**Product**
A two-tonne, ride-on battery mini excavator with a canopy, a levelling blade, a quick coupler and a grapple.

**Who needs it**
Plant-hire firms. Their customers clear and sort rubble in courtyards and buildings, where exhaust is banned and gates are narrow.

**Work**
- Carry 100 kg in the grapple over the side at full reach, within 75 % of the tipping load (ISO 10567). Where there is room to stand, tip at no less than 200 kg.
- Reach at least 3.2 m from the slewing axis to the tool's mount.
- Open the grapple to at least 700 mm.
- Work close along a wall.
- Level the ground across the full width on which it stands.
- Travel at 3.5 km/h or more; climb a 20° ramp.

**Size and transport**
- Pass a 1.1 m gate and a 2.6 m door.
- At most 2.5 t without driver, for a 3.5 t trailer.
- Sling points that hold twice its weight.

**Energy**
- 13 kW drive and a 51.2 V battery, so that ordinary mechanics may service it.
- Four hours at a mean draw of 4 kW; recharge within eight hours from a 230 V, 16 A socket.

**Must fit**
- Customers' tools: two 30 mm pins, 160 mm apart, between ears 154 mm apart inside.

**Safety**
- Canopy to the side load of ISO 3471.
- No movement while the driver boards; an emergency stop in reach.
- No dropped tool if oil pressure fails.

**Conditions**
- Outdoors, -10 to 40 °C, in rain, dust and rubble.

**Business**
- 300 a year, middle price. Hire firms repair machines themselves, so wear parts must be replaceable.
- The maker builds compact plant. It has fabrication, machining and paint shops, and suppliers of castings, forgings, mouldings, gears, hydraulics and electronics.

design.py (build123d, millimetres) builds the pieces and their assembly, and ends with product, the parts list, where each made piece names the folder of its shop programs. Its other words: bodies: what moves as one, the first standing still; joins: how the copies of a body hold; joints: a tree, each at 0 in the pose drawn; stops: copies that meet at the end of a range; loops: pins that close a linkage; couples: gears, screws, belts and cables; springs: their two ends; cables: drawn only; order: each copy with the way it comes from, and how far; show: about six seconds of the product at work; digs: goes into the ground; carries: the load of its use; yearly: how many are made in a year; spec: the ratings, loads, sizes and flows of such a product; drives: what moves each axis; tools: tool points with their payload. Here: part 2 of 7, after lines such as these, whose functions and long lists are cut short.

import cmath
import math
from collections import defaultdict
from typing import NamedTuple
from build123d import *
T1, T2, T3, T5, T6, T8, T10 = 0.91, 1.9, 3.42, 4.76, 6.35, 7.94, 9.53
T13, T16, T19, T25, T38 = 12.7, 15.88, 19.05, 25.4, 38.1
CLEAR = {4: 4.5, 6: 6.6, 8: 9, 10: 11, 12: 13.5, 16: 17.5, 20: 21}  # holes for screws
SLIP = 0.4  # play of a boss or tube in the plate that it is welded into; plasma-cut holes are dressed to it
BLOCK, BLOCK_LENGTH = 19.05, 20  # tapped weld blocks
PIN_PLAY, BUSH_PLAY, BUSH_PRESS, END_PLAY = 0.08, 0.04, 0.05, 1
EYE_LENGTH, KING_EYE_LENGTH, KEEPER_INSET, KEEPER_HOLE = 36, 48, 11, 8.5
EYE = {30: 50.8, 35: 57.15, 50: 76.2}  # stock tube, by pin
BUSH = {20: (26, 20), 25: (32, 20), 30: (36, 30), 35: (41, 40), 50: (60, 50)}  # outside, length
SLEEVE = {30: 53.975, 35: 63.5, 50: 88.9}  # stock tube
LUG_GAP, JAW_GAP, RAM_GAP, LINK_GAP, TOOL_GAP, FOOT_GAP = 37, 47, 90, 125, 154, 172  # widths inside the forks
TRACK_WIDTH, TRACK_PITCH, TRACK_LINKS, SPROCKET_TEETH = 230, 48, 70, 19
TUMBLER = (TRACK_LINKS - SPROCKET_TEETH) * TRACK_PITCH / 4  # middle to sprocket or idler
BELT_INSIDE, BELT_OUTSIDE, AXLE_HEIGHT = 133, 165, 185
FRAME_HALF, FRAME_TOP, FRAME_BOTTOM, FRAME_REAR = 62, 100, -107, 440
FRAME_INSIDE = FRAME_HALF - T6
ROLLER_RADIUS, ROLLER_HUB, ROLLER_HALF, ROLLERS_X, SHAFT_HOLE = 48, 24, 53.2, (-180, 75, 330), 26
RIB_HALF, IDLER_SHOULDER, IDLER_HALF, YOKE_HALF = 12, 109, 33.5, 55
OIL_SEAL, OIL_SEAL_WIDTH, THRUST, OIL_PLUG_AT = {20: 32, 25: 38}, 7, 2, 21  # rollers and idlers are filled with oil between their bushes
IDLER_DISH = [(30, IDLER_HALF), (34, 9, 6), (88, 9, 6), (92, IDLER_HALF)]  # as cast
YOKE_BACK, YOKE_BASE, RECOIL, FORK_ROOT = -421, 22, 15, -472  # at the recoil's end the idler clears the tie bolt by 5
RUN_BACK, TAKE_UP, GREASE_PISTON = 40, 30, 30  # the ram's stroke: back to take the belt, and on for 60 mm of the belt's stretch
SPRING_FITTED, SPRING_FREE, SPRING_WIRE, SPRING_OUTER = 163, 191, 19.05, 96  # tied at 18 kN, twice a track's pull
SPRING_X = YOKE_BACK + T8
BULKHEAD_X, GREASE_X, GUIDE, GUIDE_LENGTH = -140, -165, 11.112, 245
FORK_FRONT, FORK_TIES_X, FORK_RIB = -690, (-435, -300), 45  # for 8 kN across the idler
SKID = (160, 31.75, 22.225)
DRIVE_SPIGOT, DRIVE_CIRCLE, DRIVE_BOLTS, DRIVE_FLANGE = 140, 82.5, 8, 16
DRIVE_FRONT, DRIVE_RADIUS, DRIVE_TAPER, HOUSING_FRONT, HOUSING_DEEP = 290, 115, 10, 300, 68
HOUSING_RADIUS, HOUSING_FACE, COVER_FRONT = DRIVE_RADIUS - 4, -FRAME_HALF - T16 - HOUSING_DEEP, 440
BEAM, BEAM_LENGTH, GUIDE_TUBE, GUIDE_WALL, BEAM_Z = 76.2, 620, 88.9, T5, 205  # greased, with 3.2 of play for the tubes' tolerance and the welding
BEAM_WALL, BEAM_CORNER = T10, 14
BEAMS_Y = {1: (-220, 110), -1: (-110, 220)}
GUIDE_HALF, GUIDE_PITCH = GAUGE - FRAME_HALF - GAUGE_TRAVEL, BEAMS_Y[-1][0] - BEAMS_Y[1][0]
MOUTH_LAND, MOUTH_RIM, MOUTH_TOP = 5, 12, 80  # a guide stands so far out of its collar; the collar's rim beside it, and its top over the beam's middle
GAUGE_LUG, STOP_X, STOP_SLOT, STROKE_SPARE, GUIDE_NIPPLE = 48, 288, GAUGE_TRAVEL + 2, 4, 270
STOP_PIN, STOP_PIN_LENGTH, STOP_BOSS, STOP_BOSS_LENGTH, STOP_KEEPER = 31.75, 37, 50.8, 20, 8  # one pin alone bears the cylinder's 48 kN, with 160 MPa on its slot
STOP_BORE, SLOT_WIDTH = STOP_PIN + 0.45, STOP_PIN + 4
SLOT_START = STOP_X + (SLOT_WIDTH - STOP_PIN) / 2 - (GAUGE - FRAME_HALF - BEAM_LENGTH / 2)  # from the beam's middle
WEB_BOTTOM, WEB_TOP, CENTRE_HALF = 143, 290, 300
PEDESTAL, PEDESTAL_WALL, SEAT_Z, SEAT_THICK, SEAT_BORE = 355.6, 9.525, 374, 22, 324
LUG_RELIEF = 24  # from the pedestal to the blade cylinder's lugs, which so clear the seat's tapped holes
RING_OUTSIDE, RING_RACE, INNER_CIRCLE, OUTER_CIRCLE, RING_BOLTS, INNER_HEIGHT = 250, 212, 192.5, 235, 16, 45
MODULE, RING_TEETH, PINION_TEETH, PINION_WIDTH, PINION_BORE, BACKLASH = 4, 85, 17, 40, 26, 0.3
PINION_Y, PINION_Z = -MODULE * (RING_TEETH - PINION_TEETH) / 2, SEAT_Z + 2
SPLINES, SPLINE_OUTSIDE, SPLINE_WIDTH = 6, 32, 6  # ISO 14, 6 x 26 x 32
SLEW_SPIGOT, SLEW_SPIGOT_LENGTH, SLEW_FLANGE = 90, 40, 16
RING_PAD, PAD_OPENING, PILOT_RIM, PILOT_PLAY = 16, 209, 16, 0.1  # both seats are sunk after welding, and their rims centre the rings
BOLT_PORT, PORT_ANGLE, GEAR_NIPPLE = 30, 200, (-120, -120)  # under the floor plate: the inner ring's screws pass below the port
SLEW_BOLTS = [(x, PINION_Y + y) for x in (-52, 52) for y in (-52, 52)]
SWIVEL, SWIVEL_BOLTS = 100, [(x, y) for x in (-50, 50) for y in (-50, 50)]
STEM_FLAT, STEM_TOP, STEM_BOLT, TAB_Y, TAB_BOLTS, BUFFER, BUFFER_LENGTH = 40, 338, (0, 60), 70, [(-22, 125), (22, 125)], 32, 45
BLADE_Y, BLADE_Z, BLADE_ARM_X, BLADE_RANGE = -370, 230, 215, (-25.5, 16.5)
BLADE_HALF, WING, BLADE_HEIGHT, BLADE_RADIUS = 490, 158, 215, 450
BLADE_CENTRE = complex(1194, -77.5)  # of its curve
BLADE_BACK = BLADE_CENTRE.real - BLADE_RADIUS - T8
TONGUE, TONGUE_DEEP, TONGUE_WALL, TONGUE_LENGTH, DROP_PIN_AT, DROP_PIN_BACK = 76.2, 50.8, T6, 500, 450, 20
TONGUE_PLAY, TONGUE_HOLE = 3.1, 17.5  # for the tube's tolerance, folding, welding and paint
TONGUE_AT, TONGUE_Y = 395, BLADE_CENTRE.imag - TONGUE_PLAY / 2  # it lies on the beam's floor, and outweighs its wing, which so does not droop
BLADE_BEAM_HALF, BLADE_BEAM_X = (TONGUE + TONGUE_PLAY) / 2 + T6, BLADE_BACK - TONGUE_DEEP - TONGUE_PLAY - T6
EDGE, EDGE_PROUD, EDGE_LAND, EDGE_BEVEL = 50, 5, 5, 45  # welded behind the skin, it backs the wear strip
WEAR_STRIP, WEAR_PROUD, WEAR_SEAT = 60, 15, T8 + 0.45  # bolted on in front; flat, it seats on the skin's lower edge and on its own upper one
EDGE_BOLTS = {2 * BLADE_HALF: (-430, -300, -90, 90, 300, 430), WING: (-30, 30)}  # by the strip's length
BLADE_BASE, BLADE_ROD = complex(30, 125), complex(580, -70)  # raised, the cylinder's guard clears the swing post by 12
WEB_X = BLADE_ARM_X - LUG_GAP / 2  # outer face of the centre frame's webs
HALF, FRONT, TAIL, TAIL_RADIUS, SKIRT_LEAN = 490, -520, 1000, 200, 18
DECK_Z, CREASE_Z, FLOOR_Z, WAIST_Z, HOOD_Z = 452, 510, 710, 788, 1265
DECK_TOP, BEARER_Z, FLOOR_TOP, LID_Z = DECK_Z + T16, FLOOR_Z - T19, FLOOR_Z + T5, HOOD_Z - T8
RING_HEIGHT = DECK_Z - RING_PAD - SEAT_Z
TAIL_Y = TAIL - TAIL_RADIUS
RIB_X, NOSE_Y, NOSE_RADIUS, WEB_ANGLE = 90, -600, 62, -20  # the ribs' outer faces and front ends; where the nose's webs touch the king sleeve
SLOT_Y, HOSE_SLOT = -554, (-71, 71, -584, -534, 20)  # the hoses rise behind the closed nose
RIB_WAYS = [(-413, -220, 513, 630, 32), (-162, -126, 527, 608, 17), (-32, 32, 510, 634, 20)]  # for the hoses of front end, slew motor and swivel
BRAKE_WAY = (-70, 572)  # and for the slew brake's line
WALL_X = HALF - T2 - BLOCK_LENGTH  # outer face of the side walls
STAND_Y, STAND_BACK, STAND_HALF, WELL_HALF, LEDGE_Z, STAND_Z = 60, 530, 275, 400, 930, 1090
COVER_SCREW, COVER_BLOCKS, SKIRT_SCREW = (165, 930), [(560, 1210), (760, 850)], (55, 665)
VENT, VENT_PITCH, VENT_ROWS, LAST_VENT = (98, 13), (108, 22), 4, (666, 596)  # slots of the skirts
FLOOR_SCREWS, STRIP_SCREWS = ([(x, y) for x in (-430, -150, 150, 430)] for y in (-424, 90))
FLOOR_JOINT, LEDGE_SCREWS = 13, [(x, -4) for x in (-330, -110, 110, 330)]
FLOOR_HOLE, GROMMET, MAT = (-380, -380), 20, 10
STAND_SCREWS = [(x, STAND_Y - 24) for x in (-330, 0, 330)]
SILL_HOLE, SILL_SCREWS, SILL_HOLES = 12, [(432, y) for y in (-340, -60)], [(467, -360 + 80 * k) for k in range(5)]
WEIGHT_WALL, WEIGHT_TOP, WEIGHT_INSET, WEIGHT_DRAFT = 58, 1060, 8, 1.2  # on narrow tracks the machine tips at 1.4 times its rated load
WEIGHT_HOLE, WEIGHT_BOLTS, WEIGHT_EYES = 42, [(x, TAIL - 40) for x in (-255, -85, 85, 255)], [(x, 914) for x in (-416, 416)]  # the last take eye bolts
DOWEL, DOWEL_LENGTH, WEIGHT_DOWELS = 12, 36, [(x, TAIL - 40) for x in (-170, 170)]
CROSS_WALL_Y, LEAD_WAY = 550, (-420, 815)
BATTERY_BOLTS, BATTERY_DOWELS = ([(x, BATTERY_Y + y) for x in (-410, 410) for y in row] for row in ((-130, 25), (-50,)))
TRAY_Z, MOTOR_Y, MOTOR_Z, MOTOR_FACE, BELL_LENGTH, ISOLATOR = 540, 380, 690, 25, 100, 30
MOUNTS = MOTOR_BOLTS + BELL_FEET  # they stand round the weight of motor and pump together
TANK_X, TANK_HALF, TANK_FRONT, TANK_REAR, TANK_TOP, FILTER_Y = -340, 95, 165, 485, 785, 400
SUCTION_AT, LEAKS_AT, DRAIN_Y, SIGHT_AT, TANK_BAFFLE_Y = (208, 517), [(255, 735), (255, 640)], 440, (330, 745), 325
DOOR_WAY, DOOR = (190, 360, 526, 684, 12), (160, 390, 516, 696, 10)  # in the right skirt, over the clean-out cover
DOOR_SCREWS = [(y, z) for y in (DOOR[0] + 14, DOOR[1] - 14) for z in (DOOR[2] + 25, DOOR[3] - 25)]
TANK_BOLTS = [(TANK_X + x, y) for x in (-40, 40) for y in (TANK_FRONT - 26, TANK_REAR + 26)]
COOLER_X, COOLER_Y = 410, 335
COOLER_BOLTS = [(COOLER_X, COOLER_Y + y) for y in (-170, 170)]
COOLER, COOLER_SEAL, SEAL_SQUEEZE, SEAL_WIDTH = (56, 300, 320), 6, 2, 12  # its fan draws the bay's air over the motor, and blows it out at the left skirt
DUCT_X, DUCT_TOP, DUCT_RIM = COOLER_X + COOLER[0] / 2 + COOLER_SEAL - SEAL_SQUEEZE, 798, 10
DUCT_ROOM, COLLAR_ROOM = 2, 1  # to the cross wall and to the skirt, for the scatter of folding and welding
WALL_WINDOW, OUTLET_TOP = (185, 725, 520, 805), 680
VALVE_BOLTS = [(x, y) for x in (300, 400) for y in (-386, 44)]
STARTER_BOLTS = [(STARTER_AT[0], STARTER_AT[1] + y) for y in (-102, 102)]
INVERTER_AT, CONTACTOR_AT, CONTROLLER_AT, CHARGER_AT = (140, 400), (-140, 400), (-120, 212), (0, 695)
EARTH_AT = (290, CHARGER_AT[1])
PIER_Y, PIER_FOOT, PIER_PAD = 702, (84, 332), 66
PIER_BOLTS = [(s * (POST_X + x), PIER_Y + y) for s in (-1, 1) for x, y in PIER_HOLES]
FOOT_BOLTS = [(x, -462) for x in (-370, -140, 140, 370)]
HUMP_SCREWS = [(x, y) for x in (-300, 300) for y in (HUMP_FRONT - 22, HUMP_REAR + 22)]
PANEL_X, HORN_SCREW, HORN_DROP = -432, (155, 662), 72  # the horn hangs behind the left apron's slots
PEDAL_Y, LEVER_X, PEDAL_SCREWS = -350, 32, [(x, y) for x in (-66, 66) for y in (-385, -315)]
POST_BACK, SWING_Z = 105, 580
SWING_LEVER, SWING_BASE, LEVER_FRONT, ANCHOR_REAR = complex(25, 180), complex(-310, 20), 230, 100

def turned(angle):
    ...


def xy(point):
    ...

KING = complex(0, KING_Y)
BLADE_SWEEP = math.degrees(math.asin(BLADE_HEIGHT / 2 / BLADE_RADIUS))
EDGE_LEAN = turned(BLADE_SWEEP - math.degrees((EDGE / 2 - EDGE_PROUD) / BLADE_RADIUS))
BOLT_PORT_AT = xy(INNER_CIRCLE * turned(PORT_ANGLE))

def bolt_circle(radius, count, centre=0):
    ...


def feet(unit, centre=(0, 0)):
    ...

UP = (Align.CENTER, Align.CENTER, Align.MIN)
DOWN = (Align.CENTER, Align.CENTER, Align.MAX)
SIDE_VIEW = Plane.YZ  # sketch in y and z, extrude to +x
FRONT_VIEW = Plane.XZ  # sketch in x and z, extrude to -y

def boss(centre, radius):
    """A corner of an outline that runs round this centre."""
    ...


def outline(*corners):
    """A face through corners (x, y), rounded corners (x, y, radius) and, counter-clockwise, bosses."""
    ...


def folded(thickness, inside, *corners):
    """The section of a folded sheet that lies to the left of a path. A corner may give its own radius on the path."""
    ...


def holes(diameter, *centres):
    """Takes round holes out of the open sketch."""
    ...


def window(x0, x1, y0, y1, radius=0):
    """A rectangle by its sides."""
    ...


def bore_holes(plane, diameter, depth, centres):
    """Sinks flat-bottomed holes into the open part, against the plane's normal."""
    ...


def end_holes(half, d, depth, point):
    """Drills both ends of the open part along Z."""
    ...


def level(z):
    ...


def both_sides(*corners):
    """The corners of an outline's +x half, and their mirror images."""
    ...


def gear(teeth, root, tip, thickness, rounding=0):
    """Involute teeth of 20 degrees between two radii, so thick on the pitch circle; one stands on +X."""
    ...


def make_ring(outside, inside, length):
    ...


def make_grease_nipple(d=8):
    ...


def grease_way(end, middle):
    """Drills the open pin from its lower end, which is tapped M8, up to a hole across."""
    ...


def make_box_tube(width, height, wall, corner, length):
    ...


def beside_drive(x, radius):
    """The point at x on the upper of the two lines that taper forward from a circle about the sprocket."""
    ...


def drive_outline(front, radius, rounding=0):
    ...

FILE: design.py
def cover_screws(side):
    return [(x, side * beside_drive(x, HOUSING_RADIUS - T6 - BLOCK / 2).imag) for x in (COVER_FRONT + 15, TUMBLER - 58)]


def make_drive_plate():
    with BuildPart() as part:
        with BuildSketch():
            add(drive_outline(DRIVE_FRONT, DRIVE_RADIUS, 6))
            holes(DRIVE_SPIGOT + SLIP, TUMBLER)
            holes(CLEAR[10], *bolt_circle(DRIVE_CIRCLE, DRIVE_BOLTS, TUMBLER))
        extrude(amount=-T16)
    return part.part


def make_drive_housing():
    """A band round the motor. With the drive plate it makes a channel that takes the belt's pull; the hoses come in at its open front."""
    with BuildPart() as part:
        with BuildSketch():
            add(drive_outline(DRIVE_FRONT, HOUSING_RADIUS))
            add(drive_outline(DRIVE_FRONT, HOUSING_RADIUS - T6), mode=Mode.SUBTRACT)
            for side in (-1, 1):
                with Locations(Pos(HOUSING_FRONT, side * beside_drive(HOUSING_FRONT, HOUSING_RADIUS).imag) * Rot(0, 0, side * DRIVE_TAPER)):
                    Rectangle(30, 30, align=(Align.MAX, Align.CENTER), mode=Mode.SUBTRACT)
        extrude(amount=HOUSING_DEEP)
    return part.part


def make_drive_cover():
    with BuildPart() as part:
        with BuildSketch():
            add(drive_outline(COVER_FRONT, HOUSING_RADIUS, 6))
            holes(CLEAR[8], *cover_screws(1), *cover_screws(-1))
        extrude(amount=-T3)
    return part.part


def make_frame_end():
    """Closes the channel at its rear, where the drive plate leaves it."""
    top = FRAME_TOP - T6
    with BuildPart() as part:
        with BuildSketch(Plane.ZY):
            add(outline(*both_sides((FRAME_INSIDE, -top), (FRAME_INSIDE, top - 16), (FRAME_INSIDE - 16, top))))
        extrude(amount=T10 / 2, both=True)
    return part.part


def make_fork_tie():
    """Joins the walls above or below the recoil spring."""
    top = FRAME_TOP - T6
    with BuildPart() as part:
        with BuildSketch(Plane.ZY):
            add(outline(*both_sides((FRAME_INSIDE, 26), (FRAME_INSIDE, top - 16), (FRAME_INSIDE - 16, top))))
            holes(SPRING_OUTER + 6, 0)
        extrude(amount=T10 / 2, both=True)
    return part.part


def make_fork_rib():
    front, rear = FORK_TIES_X
    with BuildPart() as part:
        with BuildSketch(FRONT_VIEW):
            add(outline((FORK_FRONT, 0), (rear + 10, 0), (rear + 10, 22), (front + 40, FORK_RIB, 60), (front - 40, FORK_RIB, 60), (FORK_FRONT, 16)))
        extrude(amount=T13 / 2, both=True)
    return part.part


def make_bulkhead():
    """Bears the grease ram's 28 kN, welded to both walls and the top."""
    top = FRAME_TOP - T6
    with BuildPart() as part:
        with BuildSketch():
            add(outline(*both_sides((FRAME_INSIDE, -45), (FRAME_INSIDE, top - 16), (FRAME_INSIDE - 16, top))))
            holes(20.5, 0)
        extrude(amount=T19)
    return part.part


def make_frame_baffle():
    """Ties the walls of a side frame to its top; the grease ram passes through its notch."""
    top = FRAME_TOP - T6
    with BuildPart() as part:
        with BuildSketch(Plane.ZY):
            add(outline(*both_sides((FRAME_INSIDE, -20), (FRAME_INSIDE, top - 16), (FRAME_INSIDE - 16, top))))
            holes(56, 0)
        extrude(amount=T10 / 2, both=True)
    return part.part


def make_side_beam():
    """The inner end of its slot meets the stop pin when the track is wide."""
    with BuildPart() as part:
        add(make_box_tube(BEAM, BEAM, BEAM_WALL, BEAM_CORNER, BEAM_LENGTH))
        with BuildSketch(Plane.ZY.offset(BEAM / 2)):
            with Locations((SLOT_START + STOP_SLOT / 2, 0)):
                SlotCenterToCenter(STOP_SLOT, SLOT_WIDTH)
        extrude(amount=-BEAM_WALL, mode=Mode.SUBTRACT)
    return part.part


def make_yoke_guide():
    with BuildPart() as part:
        Box(GUIDE_LENGTH, GUIDE, GUIDE)
    return part.part


def make_track_skid():
    with BuildPart() as part:
        Box(*SKID)
    return part.part


def make_gauge_lug():
    with BuildPart() as part:
        with BuildSketch():
            add(outline(boss(0, 36), (GAUGE_LUG, -42), (GAUGE_LUG, 42)))
            holes(EYE[30] + SLIP, 0)
        extrude(amount=T10)
    return part.part


def make_sprocket():
    root, tip, step = BELT_INSIDE - 0.3, BELT_INSIDE + 19, 360 / SPROCKET_TEETH
    foot = root / math.cos(math.radians(step / 2 - 4.9))
    tooth = [(foot, -4.9, 5), (tip, -2, 3), (tip, 2, 3), (foot, 4.9, 5)]
    with BuildPart() as part:
        with BuildSketch():
            add(outline(*[(*xy(radius * turned(k * step + angle)), rounding) for k in range(SPROCKET_TEETH) for radius, angle, rounding in tooth]))
            holes(DRIVE_SPIGOT + 1, 0)
            holes(CLEAR[10], *bolt_circle(DRIVE_CIRCLE, DRIVE_BOLTS))
        extrude(amount=T19 / 2, both=True)
    return part.part


def make_travel_motor():
    with BuildPart() as part:
        with BuildSketch(FRONT_VIEW):
            add(outline((0, -140), (60, -140, 8), (60, -85), (DRIVE_SPIGOT / 2, -80), (DRIVE_SPIGOT / 2, -FRAME_HALF), (95, -FRAME_HALF), (95, DRIVE_FLANGE - FRAME_HALF),
                        (74, DRIVE_FLANGE - FRAME_HALF), (74, -27), (35, -27), (35, 50), (45, 50), (45, 65), (0, 65)))
        revolve()
        with Locations((-48, 0, -115)):  # counterbalance valve
            Box(30, 56, 44)
        bore_holes(level(DRIVE_FLANGE - FRAME_HALF), 10, DRIVE_FLANGE, bolt_circle(DRIVE_CIRCLE, DRIVE_BOLTS))
    return part.part


def make_travel_hub():
    face = -T19 / 2
    with BuildPart() as part:
        with BuildSketch(FRONT_VIEW):
            add(outline((35.05, -26.8), (95, -26.8), (95, face), (DRIVE_SPIGOT / 2, face), (DRIVE_SPIGOT / 2, 92, 6), (58, 92), (56, 88), (0, 88), (0, 66), (46, 66), (46, 49.8), (35.05, 49.8)))
        revolve()
        with Locations((0, 32, 88), (0, -32, 88)):  # oil plugs
            Cylinder(9, 4, align=UP)
        bore_holes(level(face), 10, 20, bolt_circle(DRIVE_CIRCLE, DRIVE_BOLTS))
    return part.part


def wheel_bore(d, half):
    """The corners of a wheel's bore, from the seat of a bush out through that of its seal."""
    floor, seat = half - OIL_SEAL_WIDTH, OIL_SEAL[d] / 2
    return [(BUSH[d][0] / 2, floor - 0.5), (BUSH[d][0] / 2 + 0.5, floor), (seat, floor), (seat, half - 0.5), (seat + 0.5, half)]


def make_idler():
    half = [*wheel_bore(25, IDLER_HALF), *IDLER_DISH,
            (IDLER_SHOULDER - 1, IDLER_HALF), (IDLER_SHOULDER, IDLER_HALF - 1), (IDLER_SHOULDER, RIB_HALF), (BELT_INSIDE - 2, RIB_HALF), (BELT_INSIDE, RIB_HALF - 2)]
    with BuildPart() as part:
        with BuildSketch(FRONT_VIEW):
            add(outline(*half, *[(c[0], -c[1], *c[2:]) for c in half[::-1]]))
        revolve()
    return part.part


def make_idler_axle():
    with BuildPart() as part:
        Cylinder((25 - PIN_PLAY) / 2, 2 * YOKE_HALF)
        chamfer(part.edges().filter_by(GeomType.CIRCLE), 1)
        end_holes(YOKE_HALF, 4.04, 0, 3.5)  # centre holes
        grease_way(-YOKE_HALF, 0)
    return part.part


def make_idler_yoke():
    inside, base = IDLER_HALF + THRUST + 0.5, YOKE_BACK - YOKE_BASE
    half = [(YOKE_BACK, YOKE_HALF, 4), (-TUMBLER - 28, YOKE_HALF), (-TUMBLER - 28, inside), (base, inside, 6)]
    with BuildPart() as part:
        with BuildSketch(FRONT_VIEW):
            add(outline(*half, *[(c[0], -c[1], *c[2:]) for c in half[::-1]]))
        extrude(amount=T38 / 2, both=True)
        with Locations((-TUMBLER, 0)):
            Hole(25 / 2)
        bore_holes(SIDE_VIEW.offset(YOKE_BACK), 25, YOKE_BASE, [(0, 0)])
    return part.part


def make_recoil_spring():
    return make_ring(SPRING_OUTER, SPRING_OUTER - 2 * SPRING_WIRE, SPRING_FITTED)


def make_grease_ram():
    """Its piston bears on the bulkhead. Its barrel lies in the spring, and ends in a rod whose bolt ties spring and yoke; the shoulder ends the recoil."""
    seat, shoulder, end = SPRING_X + SPRING_FITTED, SPRING_X + RECOIL, YOKE_BACK - YOKE_BASE
    mouth, piston = seat + 10, GREASE_PISTON / 2
    with BuildPart() as part:
        with BuildSketch():
            add(outline((end, 0), (BULKHEAD_X + 12, 0), (BULKHEAD_X + 12, 9.8), (BULKHEAD_X, 9.8), (BULKHEAD_X, 21), (mouth + RUN_BACK, 21), (mouth + RUN_BACK, piston), (mouth, piston),
                        (mouth, SPRING_OUTER / 2), (seat, SPRING_OUTER / 2), (seat, 25), (shoulder, 25), (shoulder, 12.3), (end, 12.3)))
        revolve(axis=Axis.X)
        with Locations((GREASE_X, 0)):
            Cylinder(9, 52)
        bore_holes(SIDE_VIEW.offset(end + 30), 16, 30, [(0, 0)])
    return part.part


def make_roller():
    half = [*wheel_bore(20, ROLLER_HALF), (ROLLER_HUB - 1, ROLLER_HALF), (ROLLER_HUB, ROLLER_HALF - 1), (ROLLER_HUB, RIB_HALF, 0.8), (ROLLER_RADIUS - 2, RIB_HALF), (ROLLER_RADIUS, RIB_HALF - 2)]
    with BuildPart() as part:
        with BuildSketch(FRONT_VIEW):
            add(outline(*half, *[(c[0], -c[1], *c[2:]) for c in half[::-1]]))
        revolve()
        bore_holes(SIDE_VIEW.offset(ROLLER_HUB), 8, ROLLER_HUB, [(0, OIL_PLUG_AT)])
    return part.part


def make_roller_shaft():
    with BuildPart() as part:
        Cylinder((20 - PIN_PLAY) / 2, 2 * FRAME_INSIDE)
        chamfer(part.edges().filter_by(GeomType.CIRCLE), 0.5)
        end_holes(FRAME_INSIDE, 10, SHAFT_HOLE, 0.3 * 10)
    return part.part


# ================================================================ centre frame and slew ring

def make_centre_web():
    with BuildPart() as part:
        with BuildSketch(SIDE_VIEW):
            add(outline((CENTRE_HALF, WEB_BOTTOM), (CENTRE_HALF, WEB_TOP), (-CENTRE_HALF, WEB_TOP), boss((BLADE_Y, BLADE_Z), 45), (-CENTRE_HALF, WEB_BOTTOM)))
            with Locations(*[(y, BEAM_Z) for side in BEAMS_Y.values() for y in side]):
                RectangleRounded(GUIDE_TUBE + SLIP, GUIDE_TUBE + SLIP, 12, mode=Mode.SUBTRACT)
            add(window(-55, 55, BEAM_Z - 46, BEAM_Z + 66, 16), mode=Mode.SUBTRACT)
            holes(EYE[30] + SLIP, (BLADE_Y, BLADE_Z))
        extrude(amount=T10)
    return part.part


def make_beam_guide():
    with BuildPart() as part:
        add(make_box_tube(GUIDE_TUBE, GUIDE_TUBE, GUIDE_WALL, 12, 2 * GUIDE_HALF))
        bore_holes(Plane.ZY.offset(GUIDE_TUBE / 2), STOP_BORE, GUIDE_WALL, [(STOP_X, 0)])
        bore_holes(Plane.ZX.offset(GUIDE_TUBE / 2), 8, GUIDE_WALL, [(GUIDE_NIPPLE, 0)])
    return part.part


def make_guide_collar():
    """Keeps a guide's mouth from spreading under its beam, and ties it to the next guide. It is open beside the stop boss"""
    side, boss_half = GUIDE_TUBE / 2 + MOUTH_RIM, STOP_BOSS / 2 + 2
    with BuildPart() as part:
        with BuildSketch(SIDE_VIEW):
            add(window(-side, GUIDE_PITCH, WEB_BOTTOM - BEAM_Z, MOUTH_TOP, 14))
            with Locations((0, -SLIP / 2), (GUIDE_PITCH, -SLIP / 2)):  # it rests on their tops
                RectangleRounded(GUIDE_TUBE + SLIP, GUIDE_TUBE + SLIP, 12, mode=Mode.SUBTRACT)
            add(window(-side, 0, -boss_half, boss_half), mode=Mode.SUBTRACT)
        extrude(amount=-T13)
    return part.part


def make_stop_boss():
    with BuildPart() as part:
        Cylinder(STOP_BOSS / 2, STOP_BOSS_LENGTH, align=DOWN)
        Hole(STOP_BORE / 2)
        bore_holes(SIDE_VIEW.offset(STOP_BOSS), KEEPER_HOLE, 2 * STOP_BOSS, [(0, -STOP_KEEPER)])
    return part.part


def make_stop_pin():
    with BuildPart() as part:
        Cylinder(STOP_PIN / 2, STOP_PIN_LENGTH, align=DOWN)
        chamfer(part.edges().filter_by(GeomType.CIRCLE), 1)
        bore_holes(SIDE_VIEW.offset(STOP_PIN), KEEPER_HOLE, 2 * STOP_PIN, [(0, -STOP_KEEPER)])
    return part.part


def make_centre_end():
    notch = [(150, WEB_TOP), (150, WEB_TOP - 42, 12), (50, WEB_TOP - 42, 12), (50, WEB_TOP)]
    with BuildPart() as part:
        with BuildSketch(FRONT_VIEW):
            add(outline(*both_sides((WEB_X - T10, WEB_BOTTOM), (WEB_X - T10, WEB_TOP), *notch)))
        extrude(amount=T10)
    return part.part


def make_centre_top():
    with BuildPart() as part:
        with BuildSketch():
            RectangleRounded(500, 2 * CENTRE_HALF, 4)
            holes(SWIVEL + 1, 0)
            holes(8, *SWIVEL_BOLTS)
        extrude(amount=T10)
    return part.part


def make_blade_pivot_lug():
    tube = BEAMS_Y[1][0] - GUIDE_TUBE / 2
    with BuildPart() as part:
        with BuildSketch(SIDE_VIEW):
            add(outline((tube, 175), (tube, WEB_TOP), (-CENTRE_HALF, WEB_TOP), boss((BLADE_Y, BLADE_Z), 45)))
            holes(EYE[30] + SLIP, (BLADE_Y, BLADE_Z))
        extrude(amount=T10)
    return part.part


def make_blade_ram_lug():
    """It bears on the slew seat's rim, and leaves the pedestal's seams free"""
    top, pin = WEB_TOP + T10, (BLADE_Y - BLADE_BASE.real, BLADE_Z + BLADE_BASE.imag)
    heel, rim, under = -PEDESTAL / 2 - LUG_RELIEF, -math.sqrt((RING_RACE + PILOT_RIM) ** 2 - (LUG_GAP / 2) ** 2), SEAT_Z - SEAT_THICK - SLIP
    with BuildPart() as part:
        with BuildSketch(SIDE_VIEW):
            add(outline((-CENTRE_HALF - 14, 190), (-CENTRE_HALF, 190), (-CENTRE_HALF, top), (heel, top), (heel, under), (rim, under), (rim, SEAT_Z - 4), boss(pin, 38)))
            holes(EYE[30] + SLIP, pin)
        extrude(amount=T13)
    return part.part


def fixture_holes(seat):
    """In the rim round a seat of this radius."""
    return bolt_circle(seat + PILOT_RIM / 2, 8)


def make_slew_seat(machined=True):
    with BuildPart() as part:
        with BuildSketch(level(-SEAT_THICK)):
            Circle(RING_RACE + PILOT_RIM)
            holes(SEAT_BORE, 0)
            holes(CLEAR[6], *fixture_holes(RING_RACE))
        extrude(amount=T25)
        if machined:
            bore_holes(level(0), 12, SEAT_THICK, bolt_circle(INNER_CIRCLE, RING_BOLTS))
            Cylinder(RING_RACE + PILOT_PLAY / 2, T25, align=UP, mode=Mode.SUBTRACT)
    return part.part


def make_ring_pad(machined=True):
    """Welded under the deck. The seat of the ring and the bore of the slew motor are cut in one set-up, which fixes the backlash."""
    with BuildPart() as part:
        with BuildSketch():
            Circle(RING_OUTSIDE + PILOT_RIM)
            holes(2 * PAD_OPENING, 0)
            add(outline((-110, -PAD_OPENING - 5), (110, -PAD_OPENING - 5), boss((0, PINION_Y), 70)))
            holes(SLEW_SPIGOT - 6 * (not machined), (0, PINION_Y))
            holes(CLEAR[12], *bolt_circle(OUTER_CIRCLE, RING_BOLTS))
            holes(CLEAR[6], *fixture_holes(RING_OUTSIDE))
        extrude(amount=-T19)
        if machined:
            bore_holes(level(-RING_PAD), 2 * RING_OUTSIDE + PILOT_PLAY, T19, [(0, 0)])
    return part.part


def make_slew_inner_ring():
    pitch = MODULE * RING_TEETH / 2
    with BuildPart() as part:
        with BuildSketch():
            Circle(RING_RACE)
            add(gear(RING_TEETH, pitch - 0.85 * MODULE, pitch + 1.25 * MODULE, math.pi * MODULE / 2), rotation=-90, mode=Mode.SUBTRACT)
            holes(CLEAR[12], *bolt_circle(INNER_CIRCLE, RING_BOLTS))
        extrude(amount=INNER_HEIGHT)
        with Locations((0, 0, 28)):  # the row of balls
            Torus(RING_RACE + 0.5, 10)
    return part.part


def make_slew_outer_ring():
    with BuildPart() as part:
        with Locations((0, 0, 8)):
            Cylinder(RING_OUTSIDE, RING_HEIGHT - 8, align=UP)
        Hole(RING_RACE + 1)
        with Locations((0, 0, 28)):
            Torus(RING_RACE + 0.5, 10.1, mode=Mode.SUBTRACT)
        with Locations(Pos(RING_OUTSIDE - 0.5, 0, 28) * SIDE_VIEW.location):
            add(make_grease_nipple())
        bore_holes(level(RING_HEIGHT), 12, 30, bolt_circle(OUTER_CIRCLE, RING_BOLTS))
    return part.part


def spline(play=0):
    """The section of the slew motor's shaft, or with play that of the pinion's bore. It centres on the small diameter."""
    with BuildSketch(mode=Mode.PRIVATE) as section:
        with PolarLocations(0, SPLINES // 2, angular_range=180):
            Rectangle(SPLINE_OUTSIDE - 0.6 + 15 * play, SPLINE_WIDTH - 0.04 + play)
        Circle((PINION_BORE - 0.04 + play) / 2)
    return section.sketch


def make_slew_pinion():
    pitch = MODULE * PINION_TEETH / 2
    with BuildPart() as part:
        with BuildSketch():
            add(gear(PINION_TEETH, pitch - 1.25 * MODULE, pitch + MODULE, math.pi * MODULE / 2 - BACKLASH, 0.5 * MODULE))
            add(spline(0.04), mode=Mode.SUBTRACT)
        extrude(amount=PINION_WIDTH)
    return part.part


def make_slew_motor():
    spigot, end = SLEW_SPIGOT / 2 - 0.025, -SLEW_SPIGOT_LENGTH
    with BuildPart() as part:
        with BuildSketch():
            RectangleRounded(130, 130, 13)
            holes(CLEAR[10], *[(x, y - PINION_Y) for x, y in SLEW_BOLTS])
        extrude(amount=SLEW_FLANGE)
        with BuildSketch(FRONT_VIEW):
            add(outline((0, end), (spigot - 1, end), (spigot, end + 1), (spigot, 5), (56, 5), (56, 70), (48, 76), (48, 160), (54, 160), (54, 205, 8), (0, 205)))
        revolve()
        with Locations((48, 0, 100)):  # crossover relief valves
            Box(40, 56, 80)
        with BuildSketch(FRONT_VIEW):
            add(outline((0, end), (20.05, end), (20.05, 39.8), (31, 39.8), (31, 60.2), (0, 60.2)))
        revolve(mode=Mode.SUBTRACT)
    return part.part


def make_slew_shaft():
    collar = DECK_TOP + 40 - PINION_Z
    with BuildPart() as part:
        with BuildSketch(FRONT_VIEW):
            add(outline((0, PINION_WIDTH), (20, PINION_WIDTH), (20, collar), (30, collar), (30, collar + 20), (0, collar + 20)))
        revolve()
        with BuildSketch(level(1)):
            add(spline())
        extrude(amount=PINION_WIDTH - 1)
        bore_holes(level(27), 10, 26, [(0, 0)])
    return part.part


def make_swivel_body():
    with BuildPart() as part:
        with BuildSketch():
            RectangleRounded(126, 126, 13)
            holes(CLEAR[8], *SWIVEL_BOLTS)
        extrude(amount=12)
        with BuildSketch(FRONT_VIEW):
            add(outline((0, -45), (SWIVEL / 2, -45), (SWIVEL / 2, 140), (0, 140)))
        revolve()
        with BuildSketch(FRONT_VIEW):
            add(outline((0, -10.2), (38, -10.2), (38, 0.2), (30.05, 0.2), (30.05, 140), (0, 140)))
        revolve(mode=Mode.SUBTRACT)
    return part.part


STEM_FACE = Plane((0, STEM_FLAT, DECK_TOP - WEB_TOP - T10), x_dir=(-1, 0, 0), z_dir=(0, 1, 0))


def make_swivel_stem():
    with BuildPart() as part:
        with BuildSketch(FRONT_VIEW):
            add(outline((0, -10), (37, -10), (37, 0), (30, 0), (30, 141), (SWIVEL / 2, 141), (SWIVEL / 2, STEM_TOP, 5), (0, STEM_TOP)))
        revolve()
        with Locations(Pos(STEM_FLAT + 10, 0, 160), Pos(0, STEM_FLAT + 10, 160) * Rot(0, 0, 90)):  # flats for the ports and the torque tab
            Box(20, 100, 200, align=UP, mode=Mode.SUBTRACT)
        bore_holes(STEM_FACE, 12, 24, [STEM_BOLT])
    return part.part


def make_torque_tab():
    """It turns the swivel's stem by one rubber bush, and so leaves the stem free to find its own axis."""
    with BuildPart() as part:
        with BuildSketch(SIDE_VIEW):
            add(folded(T10, 15, (TAB_Y, STEM_BOLT[1] + BUFFER), (TAB_Y, 0), (TAB_BOLTS[0][1] + 17, 0)))
        extrude(amount=38, both=True)
        bore_holes(level(T10), CLEAR[8], T10, TAB_BOLTS)
        bore_holes(FRONT_VIEW.offset(-TAB_Y), BUFFER, T10, [STEM_BOLT])
    return part.part


# ================================================================ blade

def blade_section():
    face, back = ([xy(BLADE_CENTRE - radius * turned(k * BLADE_SWEEP)) for k in (-1, 0, 1)] for radius in (BLADE_RADIUS, BLADE_RADIUS + T8))
    return Face(Wire([Edge.make_three_point_arc(*face), Edge.make_line(face[2], back[2]), Edge.make_three_point_arc(*back[::-1]), Edge.make_line(back[0], face[0])]))


def make_blade_plate():
    with BuildPart() as part:
        with BuildSketch():
            add(blade_section())
        extrude(amount=BLADE_HALF, both=True)
        way = -turned(-9)
        with BuildSketch(Plane(xy(BLADE_CENTRE + (BLADE_RADIUS - 2) * way), x_dir=(0, 0, 1), z_dir=xy(way))):  # lashing slots
            with GridLocations(2 * (BLADE_HALF - 55), 0, 2, 1):
                SlotOverall(48, 20)
        extrude(amount=T8 + 4, mode=Mode.SUBTRACT)
        bore_holes(Plane(EDGE_FACE).offset(1), CLEAR[12], T8 + 3, [(x, EDGE / 2) for x in EDGE_BOLTS[2 * BLADE_HALF]])
    return part.part


def make_blade_wing():
    with BuildPart() as part:
        with BuildSketch():
            add(blade_section())
        extrude(amount=WING / 2, both=True)
        bore_holes(Plane(EDGE_FACE).offset(1), CLEAR[12], T8 + 3, [(x, EDGE / 2) for x in EDGE_BOLTS[WING]])
    return part.part


def make_blade_beam():
    middle, inside = BLADE_CENTRE.imag, BLADE_BEAM_HALF - T6
    toe = BLADE_CENTRE.real - math.sqrt((BLADE_RADIUS + T8) ** 2 - inside**2)
    with BuildPart() as part:
        with BuildSketch():
            add(folded(T6, 11, (toe, middle + BLADE_BEAM_HALF), (BLADE_BEAM_X, middle + BLADE_BEAM_HALF), (BLADE_BEAM_X, middle - BLADE_BEAM_HALF), (toe, middle - BLADE_BEAM_HALF)))
        extrude(amount=BLADE_HALF - 5, both=True)
        bore_holes(FRONT_VIEW.offset(200), CLEAR[12], 400, [(BLADE_BACK - DROP_PIN_BACK, side * DROP_PIN_AT) for side in (-1, 1)])
    return part.part


def make_wing_tongue():
    with BuildPart() as part:
        add(make_box_tube(TONGUE_DEEP, TONGUE, TONGUE_WALL, 10, TONGUE_LENGTH))
        bore_holes(FRONT_VIEW.offset(TONGUE), TONGUE_HOLE, 2 * TONGUE, [(TONGUE_DEEP / 2 - DROP_PIN_BACK, DROP_PIN_AT - TONGUE_AT)])
    return part.part


def make_drop_pin():
    with BuildPart() as part:
        Cylinder(6.5, 2 * BLADE_BEAM_HALF + 15, align=DOWN)
        Cylinder(10, 45, align=UP)
        with Locations((0, 0, 58)):
            Torus(16, 3, rotation=(0, 90, 0))
    return part.part


def on_edge(up, back=0):
    """A point so far above the cutting edge, and so far behind the strip's front."""
    return xy(BLADE_CENTRE - complex(BLADE_RADIUS + T8 + back, EDGE / 2 - up) * EDGE_LEAN)


def make_cutting_edge(length, bevelled=True):
    with BuildPart() as part:
        Box(length, EDGE, T13, align=(Align.CENTER, Align.MIN, Align.MIN))
        if bevelled:
            split(bisect_by=Plane(Pos(0, 0, EDGE_LAND) * Rot(EDGE_BEVEL, 0, 0)), keep=Keep.BOTTOM)
        bore_holes(level(T13), CLEAR[12], T13, [(x, EDGE / 2) for x in EDGE_BOLTS[length]])
    return part.part


def make_wear_strip(length):
    """Its bolts come from behind, where nothing wears their heads."""
    with BuildPart() as part:
        Box(length, WEAR_STRIP, T16, align=(Align.CENTER, Align.MIN, Align.MAX))
        bore_holes(level(0), 12, T16, [(x, EDGE / 2 + WEAR_PROUD) for x in EDGE_BOLTS[length]])
    return part.part


def clear_of_blade(rear=BLADE_BEAM_X, middle=BLADE_CENTRE.imag, half=BLADE_BEAM_HALF, play=SLIP):
    """Takes the blade, its cutting edge and its beam or tongue out of the open sketch, with a gap over the seams between these two."""
    holes(2 * (BLADE_RADIUS + T8), BLADE_CENTRE)
    add(window(rear, BLADE_BACK + 60, middle - half - play / 2, middle + half + play / 2, 10), mode=Mode.SUBTRACT)
    add(outline(on_edge(-EDGE, T13), on_edge(-EDGE, -EDGE), on_edge(2 * EDGE, -EDGE), on_edge(2 * EDGE, T13)), mode=Mode.SUBTRACT)


def make_edge_rib():
    """Props the cutting edge against the beam."""
    heel, under = BLADE_BEAM_X + 16, BLADE_CENTRE.imag - BLADE_BEAM_HALF
    with BuildPart() as part:
        with BuildSketch():
            add(outline((heel, under), (heel, under - 8), on_edge(14, T13 + 8), on_edge(14), (BLADE_BACK, under)))
            clear_of_blade(play=0)
        extrude(amount=T10 / 2, both=True)
    return part.part


def make_wing_rib():
    """Wraps the tongue, and props the wing's top and its cutting edge."""
    rear = BLADE_BACK - TONGUE_DEEP
    with BuildPart() as part:
        with BuildSketch():
            add(outline((rear - 14, TONGUE_Y + 46, 20), (rear - 14, TONGUE_Y - 46, 20), on_edge(14, T13 + 8), on_edge(14, -EDGE), (770, 15), (BLADE_BACK, 15)))
            clear_of_blade(rear, TONGUE_Y, TONGUE / 2)
        extrude(amount=T10 / 2, both=True)
    return part.part


def make_blade_arm():
    """With the blade raised, its top stays 25 below the slewing tail."""
    with BuildPart() as part:
        with BuildSketch():
            add(outline(boss(0, 48), (450, -103, 300), on_edge(14, T13), (770, -155), (770, -6)))
            clear_of_blade()
            holes(SLEEVE[30] + SLIP, 0)
        extrude(amount=T19 / 2, both=True)
    return part.part


def make_blade_rod_lug():
    """It grips the beam by both flanges"""
    under = BLADE_CENTRE.imag - BLADE_BEAM_HALF
    with BuildPart() as part:
        with BuildSketch():
            add(outline(boss(BLADE_ROD, 38), (BLADE_BEAM_X, under - 16, 40), (BLADE_BACK - 15, under - 8), (BLADE_BACK - 15, under + T6), (770, under + T6), (770, 0)))
            clear_of_blade()
            holes(EYE[30] + SLIP, BLADE_ROD)
        extrude(amount=T10)
    return part.part


# ================================================================ upper frame

def nose(front):
    """The corners of the swing bracket in plan, from the left side of a plate's front edge to the right."""
    half = RIB_X + 8
    return [(-half, front), (-half, NOSE_Y), boss(KING, NOSE_RADIUS), (half, NOSE_Y), (half, front)]

def make_deck():
    half, front, tail = HALF - SKIRT_LEAN + 1, FRONT + SKIRT_LEAN - 1, TAIL - SKIRT_LEAN + 1
    with BuildPart() as part:
        with BuildSketch():
            add(outline((-half, front), *nose(front), (half, front), (half, tail, tail - TAIL_Y), (-half, tail, tail - TAIL_Y)))
            holes(SLEEVE[50] + SLIP, KING)
            holes(SWIVEL + 10, 0)
            holes(44, (TANK_X, DRAIN_Y))
            holes(SLEW_SPIGOT + 3, (0, PINION_Y))
            holes(BOLT_PORT, BOLT_PORT_AT)
            holes(CLEAR[12], *bolt_circle(OUTER_CIRCLE, RING_BOLTS))
            holes(CLEAR[16], *WEIGHT_BOLTS)
            holes(12, *BATTERY_BOLTS)
            holes(DOWEL, *BATTERY_DOWELS, *WEIGHT_DOWELS)
            holes(10, *SLEW_BOLTS, *VALVE_BOLTS, *TANK_BOLTS)
            holes(8, GEAR_NIPPLE, *TAB_BOLTS, *COOLER_BOLTS, *STARTER_BOLTS)
        extrude(amount=T16)
    return part.part


def make_deck_rib():
    with BuildPart() as part:
        with BuildSketch(SIDE_VIEW):
            add(outline((NOSE_Y, DECK_TOP), (535, DECK_TOP), (535, TRAY_Z), (215, TRAY_Z, 8), (120, BEARER_Z), (NOSE_Y, BEARER_Z)))
            for way in RIB_WAYS:
                add(window(*way), mode=Mode.SUBTRACT)
            holes(25, BRAKE_WAY)
        extrude(amount=T16)
    return part.part


def make_nose_web():
    """It runs from a rib's end to the king sleeve."""
    end, way = KING + (SLEEVE[50] / 2 + T10) * turned(WEB_ANGLE), turned(WEB_ANGLE + 90)
    length = (NOSE_Y - end.imag - T10 * way.real) / way.imag
    with BuildPart() as part:
        with BuildSketch():
            add(folded(T10, 0, xy(end), xy(end + length * way)))
        extrude(amount=(BEARER_Z - DECK_TOP) / 2, both=True)
    return part.part


def make_nose_plate():
    """With the webs and the king sleeve it makes a closed cell, which hands the boom's side load to the ribs"""
    with BuildPart() as part:
        with BuildSketch(FRONT_VIEW.offset(-NOSE_Y)):
            add(window(T16 - RIB_X, RIB_X - T16, DECK_TOP, BEARER_Z))
        extrude(amount=-T10)
    return part.part


def make_front_bearer():
    half, front = HALF - T3, FRONT + T3
    with BuildPart() as part:
        with BuildSketch():
            add(outline((-half, front), *nose(front), (half, front), (half, -408), (-half, -408)))
            holes(SLEEVE[50] + SLIP, KING)
            add(window(*HOSE_SLOT), mode=Mode.SUBTRACT)
            holes(12, *FOOT_BOLTS)
            holes(8, *FLOOR_SCREWS)
        extrude(amount=T19)
    return part.part


def make_rear_bearer():
    with BuildPart() as part:
        with BuildSketch():
            add(window(T3 - HALF, HALF - T3, 64, 112))
            holes(8, *STRIP_SCREWS)
        extrude(amount=T19)
    return part.part


def make_swing_anchor():
    """A beam from the side wall to the rib."""
    wall, rib, y = T6 - WALL_X, -RIB_X, SWING_BASE.imag
    with BuildPart() as part:
        with BuildSketch():
            add(outline((wall, y - 38), boss(SWING_BASE, 38), (rib, 52), (rib, ANCHOR_REAR), (wall, ANCHOR_REAR)))
            holes(EYE[30] + SLIP, SWING_BASE)
            holes(22, bolt_circle(OUTER_CIRCLE, RING_BOLTS)[RING_BOLTS // 2 - 1])  # lets the key down to the slew ring's screw
        extrude(amount=T10)
    return part.part


def make_anchor_web():
    with BuildPart() as part:
        with BuildSketch(FRONT_VIEW.offset(-ANCHOR_REAR)):
            add(window(T6 - WALL_X, -RIB_X, DECK_TOP, SWING_Z + LUG_GAP / 2 + T10 + 8))
        extrude(amount=-T10)
    return part.part


def skirt_section(outside, top):
    return folded(T3, 4, (outside - SKIRT_LEAN, DECK_TOP), (outside, CREASE_Z), (outside, top))


def mitre(outside, corner):
    """The plane of a skirt's leaning foot, with x along the skirt from its corner, and the wedge that its neighbour takes."""
    slope = complex(SKIRT_LEAN, CREASE_Z - DECK_TOP)
    plane = Plane((outside, corner, CREASE_Z), x_dir=(0, 1, 0), z_dir=(slope.imag, 0, -slope.real))
    return plane, outline((-9, -3), (T3 + 2, -3), (T3 + SKIRT_LEAN + 2, -abs(slope) - 1), (-9, -abs(slope) - 1))


def make_left_skirt(columns=5):
    plane, wedge = mitre(HALF, FRONT)
    with BuildPart() as part:
        with BuildSketch(FRONT_VIEW.offset(4 - TAIL_Y)):
            add(skirt_section(HALF, WAIST_Z))
        extrude(amount=TAIL_Y - FRONT - T3 - 5)
        with BuildSketch(SIDE_VIEW.offset(HALF)):
            add(outline((FRONT, FLOOR_Z), (380, FLOOR_Z, 10), (490, WAIST_Z), (490, WAIST_Z + 9), (FRONT, WAIST_Z + 9)))
            with Locations(LAST_VENT), GridLocations(*VENT_PITCH, columns, VENT_ROWS, align=(Align.MAX, Align.CENTER)):
                SlotOverall(*VENT)
            with Locations(SKIRT_SCREW):
                Circle(CLEAR[8] / 2)
        extrude(amount=-T3, mode=Mode.SUBTRACT)
        with BuildSketch(plane):
            add(wedge)
        extrude(amount=6, both=True, mode=Mode.SUBTRACT)
    return part.part


def make_right_skirt():
    with BuildPart() as part:
        add(mirror(make_left_skirt(columns=3), Plane.YZ, mode=Mode.PRIVATE))
        with BuildSketch(SIDE_VIEW.offset(-HALF)):
            add(window(*DOOR_WAY))
            with Locations(*DOOR_SCREWS):
                Circle(CLEAR[6] / 2)
        extrude(amount=T3, mode=Mode.SUBTRACT)
    return part.part


def make_skirt_door():
    with BuildPart() as part:
        with BuildSketch(SIDE_VIEW):
            add(window(*DOOR))
            holes(CLEAR[6], *DOOR_SCREWS)
            with Locations((sum(DOOR[:2]) / 2, LAST_VENT[1])), GridLocations(0, VENT_PITCH[1], 1, VENT_ROWS + 2):
                SlotOverall(150, VENT[1], mode=Mode.SUBTRACT)
        extrude(amount=-T2)
    return part.part


def front_skirt():
    """The right one, before its openings, drawn with x forward and y to the left."""
    plane, wedge = mitre(-FRONT, -HALF)
    with BuildPart() as part:
        with BuildSketch(FRONT_VIEW.offset(HALF)):
            add(skirt_section(-FRONT, FLOOR_Z))
        extrude(amount=RIB_X + 9 - HALF)
        with BuildSketch(plane):
            add(wedge)
        extrude(amount=6, both=True, mode=Mode.SUBTRACT)
    return part.part


def make_left_apron():
    with BuildPart() as part:
        add(mirror(front_skirt(), Plane.XZ, mode=Mode.PRIVATE), rotation=(0, 0, -90))
        with BuildSketch(FRONT_VIEW.offset(-FRONT)):  # air inlet
            with Locations((163, 585)), GridLocations(50, 20, 2, 5):
                SlotOverall(42, 8)
            with Locations(HORN_SCREW):
                Circle(CLEAR[8] / 2)
        extrude(amount=-T3, mode=Mode.SUBTRACT)
    return part.part


def make_right_apron():
    with BuildPart() as part:
        add(front_skirt(), rotation=(0, 0, -90))
        with BuildSketch(FRONT_VIEW.offset(-FRONT)):  # way for the swing cylinder
            add(window(-275, 0, SWING_Z - 48, SWING_Z + 72, 20))
        extrude(amount=-T3, mode=Mode.SUBTRACT)
    return part.part


def make_side_wall(window_top=WALL_WINDOW[3]):
    with BuildPart() as part:
        with BuildSketch(SIDE_VIEW):
            add(outline((-30, DECK_TOP), (790, DECK_TOP), (790, LID_Z), (480, LID_Z), (125, 1005), (125, BEARER_Z), (-30, BEARER_Z)))
            add(window(*WALL_WINDOW[:3], window_top, 40), mode=Mode.SUBTRACT)
            add(outline((225, 890, 30), (715, 890, 40), (715, 1160, 40), (480, 1160, 60), (225, 985, 30)), mode=Mode.SUBTRACT)
            holes(6, COVER_SCREW)
            holes(8, SKIRT_SCREW)
        extrude(amount=T6)
    return part.part


def make_cross_wall():
    """Takes the canopy's side load from the hood's top down to the deck."""
    half, pad, under = WALL_X - T6, WALL_X - T6 - PIER_PAD - SLIP, LID_Z - T19
    with BuildPart() as part:
        with BuildSketch(FRONT_VIEW.offset(-CROSS_WALL_Y)):
            add(outline(*both_sides((half, DECK_TOP), (half, under), (pad, under), (pad, LID_Z))))
            add(window(DUCT_X - DUCT_ROOM, HALF, DECK_Z, DUCT_TOP + DUCT_ROOM, 6), mode=Mode.SUBTRACT)
            with Locations((0, 860)), GridLocations(330, 350, 2, 2):  # ways for the cooling air and the battery's cables
                RectangleRounded(260, 230, 50, mode=Mode.SUBTRACT)
            holes(40, LEAD_WAY)
        extrude(amount=-T5)
    return part.part


def cooler_face(inset):
    return window(COOLER_Y - COOLER[1] / 2 + inset, COOLER_Y + COOLER[1] / 2 - inset, DECK_TOP + 8 + inset, DECK_TOP + COOLER[2] - inset, 5)


def make_cooler_duct():
    """A pan on the left wall: the air that has passed the core can only leave by the wall's window."""
    wall, front, rear, bend = WALL_X - T6, WALL_WINDOW[0] - DUCT_RIM, WALL_WINDOW[1] + DUCT_RIM, 4 + T3
    with BuildPart() as part:
        with BuildSketch(level(DECK_TOP)):
            add(folded(T3, 4, (wall, rear), (DUCT_X, rear), (DUCT_X, front), (wall, front)))
        extrude(amount=DUCT_TOP - bend - 1 - DECK_TOP)
        with BuildSketch(FRONT_VIEW.offset(-front - bend - 1)):
            add(folded(T3, 4, (wall, DUCT_TOP), (DUCT_X, DUCT_TOP), (DUCT_X, DECK_TOP)))
        extrude(amount=front - rear + 2 * (bend + 1))
        with BuildSketch(SIDE_VIEW.offset(DUCT_X)):
            add(cooler_face(SEAL_WIDTH))
        extrude(amount=T3, mode=Mode.SUBTRACT)
    return part.part


def make_duct_collar():
    """Two of them frame the left wall's window, across the gap to the skirt."""
    along, up = (WALL_WINDOW[1] - WALL_WINDOW[0]) / 2 + 6, (OUTLET_TOP - WALL_WINDOW[2]) / 2 + 6
    with BuildPart() as part:
        with BuildSketch():
            add(folded(T3, 4, (along, T3 + SLIP - up), (along, up), (-along, up)))
        extrude(amount=HALF - T3 - WALL_X - COLLAR_ROOM)
    return part.part


def make_cooler_seal():
    with BuildPart() as part:
        with BuildSketch(SIDE_VIEW):
            add(cooler_face(0))
            add(cooler_face(SEAL_WIDTH), mode=Mode.SUBTRACT)
        extrude(amount=COOLER_SEAL)
    return part.part


def make_hood_top():
    half, tail = HALF - T2, TAIL - T2
    with BuildPart() as part:
        with BuildSketch():
            add(outline(*both_sides((half, STAND_BACK), (half, tail, tail - TAIL_Y))))
            holes(CLEAR[12], *PIER_BOLTS)
            holes(8, EARTH_AT, *HUMP_SCREWS, *feet("charger", CHARGER_AT))
            add(window(-330, -262, 610, 700, 20), mode=Mode.SUBTRACT)
        extrude(amount=T8)
    return part.part


def make_motor_tray():
    with BuildPart() as part:
        with BuildSketch(FRONT_VIEW.offset(-MOTOR_Y)):
            add(folded(T8, 12, (320, DECK_TOP), (320, TRAY_Z + T8), (-RIB_X - 10, TRAY_Z + T8)))
        extrude(amount=155, both=True)
        with BuildSketch(level(TRAY_Z)):  # lets the key down to the slew ring's screws
            add(window(-120, 78, 200, 256, 10))
        extrude(amount=T8, mode=Mode.SUBTRACT)
        bore_holes(level(TRAY_Z + T8), CLEAR[10], T8, MOUNTS)
    return part.part


def make_counterweight(drilled=True):
    """It wraps the battery, and rises inside the rear hood."""
    slope, middle, inside = math.tan(math.radians(WEIGHT_DRAFT)), HALF - TAIL_RADIUS, TAIL_RADIUS - WEIGHT_WALL
    waist, lip = TAIL_RADIUS - (WAIST_Z - CREASE_Z) * slope, TAIL_RADIUS - WEIGHT_INSET
    outer = [(TAIL_RADIUS - SKIRT_LEAN, DECK_TOP), (TAIL_RADIUS, CREASE_Z), (waist, WAIST_Z - 3), (lip, WAIST_Z), (lip - (WEIGHT_TOP - WAIST_Z) * slope, WEIGHT_TOP, 3)]
    section = outline(*outer, *[(inside + abs(z - CREASE_Z) * slope, z) for z in (WEIGHT_TOP, CREASE_Z, DECK_TOP)])
    with BuildPart() as part:
        with BuildSketch(Plane((0, TAIL_Y, 0), x_dir=(0, 1, 0), z_dir=(1, 0, 0))):
            add(section)
        extrude(amount=middle)
        with BuildSketch(Plane((middle, TAIL_Y, 0), x_dir=(0, 1, 0), z_dir=(1, 0, 0))):
            add(section)
        revolve(axis=Axis((middle, TAIL_Y, 0), (0, 0, -1)), revolution_arc=90)
        with BuildSketch(SIDE_VIEW):  # draft on its ends
            add(outline((TAIL_Y - 9, DECK_Z), (TAIL_Y + 2.5, DECK_Z), (TAIL_Y + 1, CREASE_Z), (TAIL_Y + 13, WEIGHT_TOP + 9), (TAIL_Y - 9, WEIGHT_TOP + 9)))
        extrude(amount=HALF + 9, mode=Mode.SUBTRACT)
        mirror(about=Plane.YZ)
        for d, z, way, centres in [(16, DECK_TOP, 1, WEIGHT_BOLTS), (DOWEL + 2, DECK_TOP, 1, WEIGHT_DOWELS), (16, WEIGHT_TOP, -1, WEIGHT_EYES)] * drilled:
            with Locations(*[Plane((*centre, z + way * WEIGHT_HOLE), z_dir=(0, 0, way)) for centre in centres]):
                Cylinder(d / 2, WEIGHT_HOLE, align=DOWN, mode=Mode.SUBTRACT)
                Cone(d / 2, 0, 0.3 * d, align=UP, mode=Mode.SUBTRACT)
    return part.part


# ================================================================ floor, seat stand and covers

def make_floor_plate():
    """It lifts out with the seat stand in place, over the valve, the slew motor and the auxiliary battery."""
    with BuildPart() as part:
        with BuildSketch():
            add(window(-HALF, HALF, -438, FLOOR_JOINT - 1))
            holes(CLEAR[8], *FLOOR_SCREWS, *LEDGE_SCREWS, *SILL_SCREWS, *PEDAL_SCREWS)
            add(window(-52, 52, PEDAL_Y - 42, PEDAL_Y + 42, 5), mode=Mode.SUBTRACT)
            holes(GROMMET, FLOOR_HOLE)
        extrude(amount=T5)
    return part.part


def make_floor_strip():
    half = WALL_X - T6 - 1
    with BuildPart() as part:
        with BuildSketch():
            add(outline(*both_sides((HALF, FLOOR_JOINT), (HALF, STAND_Y - 6), (half, STAND_Y - 6), (half, 112))))
            holes(CLEAR[8], *STRIP_SCREWS, *STAND_SCREWS)
        extrude(amount=T5)
    return part.part


def make_floor_ledge():
    with BuildPart() as part:
        with BuildSketch():
            add(window(-WELL_HALF, WELL_HALF, FLOOR_JOINT - 38, FLOOR_JOINT + 42))
            holes(8, *LEDGE_SCREWS, *STAND_SCREWS)
        extrude(amount=T10)
    return part.part


def make_floor_mat():
    with BuildPart() as part:
        with BuildSketch():
            add(outline(*both_sides((0, PEDAL_Y + 54), (84, PEDAL_Y + 54, 10), (84, -410), (410, -410, 12), (410, STAND_Y - 42, 12))[1:]))
            with Locations((0, -150)), GridLocations(190, 40, 4, 7):
                SlotOverall(150, 12, mode=Mode.SUBTRACT)
            holes(30, FLOOR_HOLE)
            holes(18, *LEDGE_SCREWS)
        extrude(amount=MAT)
    return part.part


def make_grommet():
    with BuildPart() as part:
        Cylinder(14, 2, align=UP)
        Cylinder(GROMMET / 2 + 0.3, 7, align=DOWN)
        with Locations((0, 0, -T5)):  # lip
            Cone(GROMMET / 2, GROMMET / 2 + 1.5, 3, align=DOWN)
        Hole(8 / 2)
    return part.part


def make_blanking_plug(d, bore=0):
    with BuildPart() as part:
        Cylinder(d / 2 + 5, 3, align=UP)
        Cylinder(d / 2 + 0.3, 10, align=DOWN)
        if bore:
            Hole(bore / 2)
    return part.part


def make_step_sill():
    with BuildPart() as part:
        with BuildSketch(FRONT_VIEW.offset(410)):
            add(folded(T3, 4, (HALF - 4, FLOOR_TOP), (HALF - 4, 752), (448, 752), (448, FLOOR_TOP + T3), (416, FLOOR_TOP + T3)))
        extrude(amount=-420)
        bore_holes(level(FLOOR_TOP + T3), CLEAR[8], T3, SILL_SCREWS)
        bore_holes(level(752), SILL_HOLE, T3, SILL_HOLES)
    return part.part
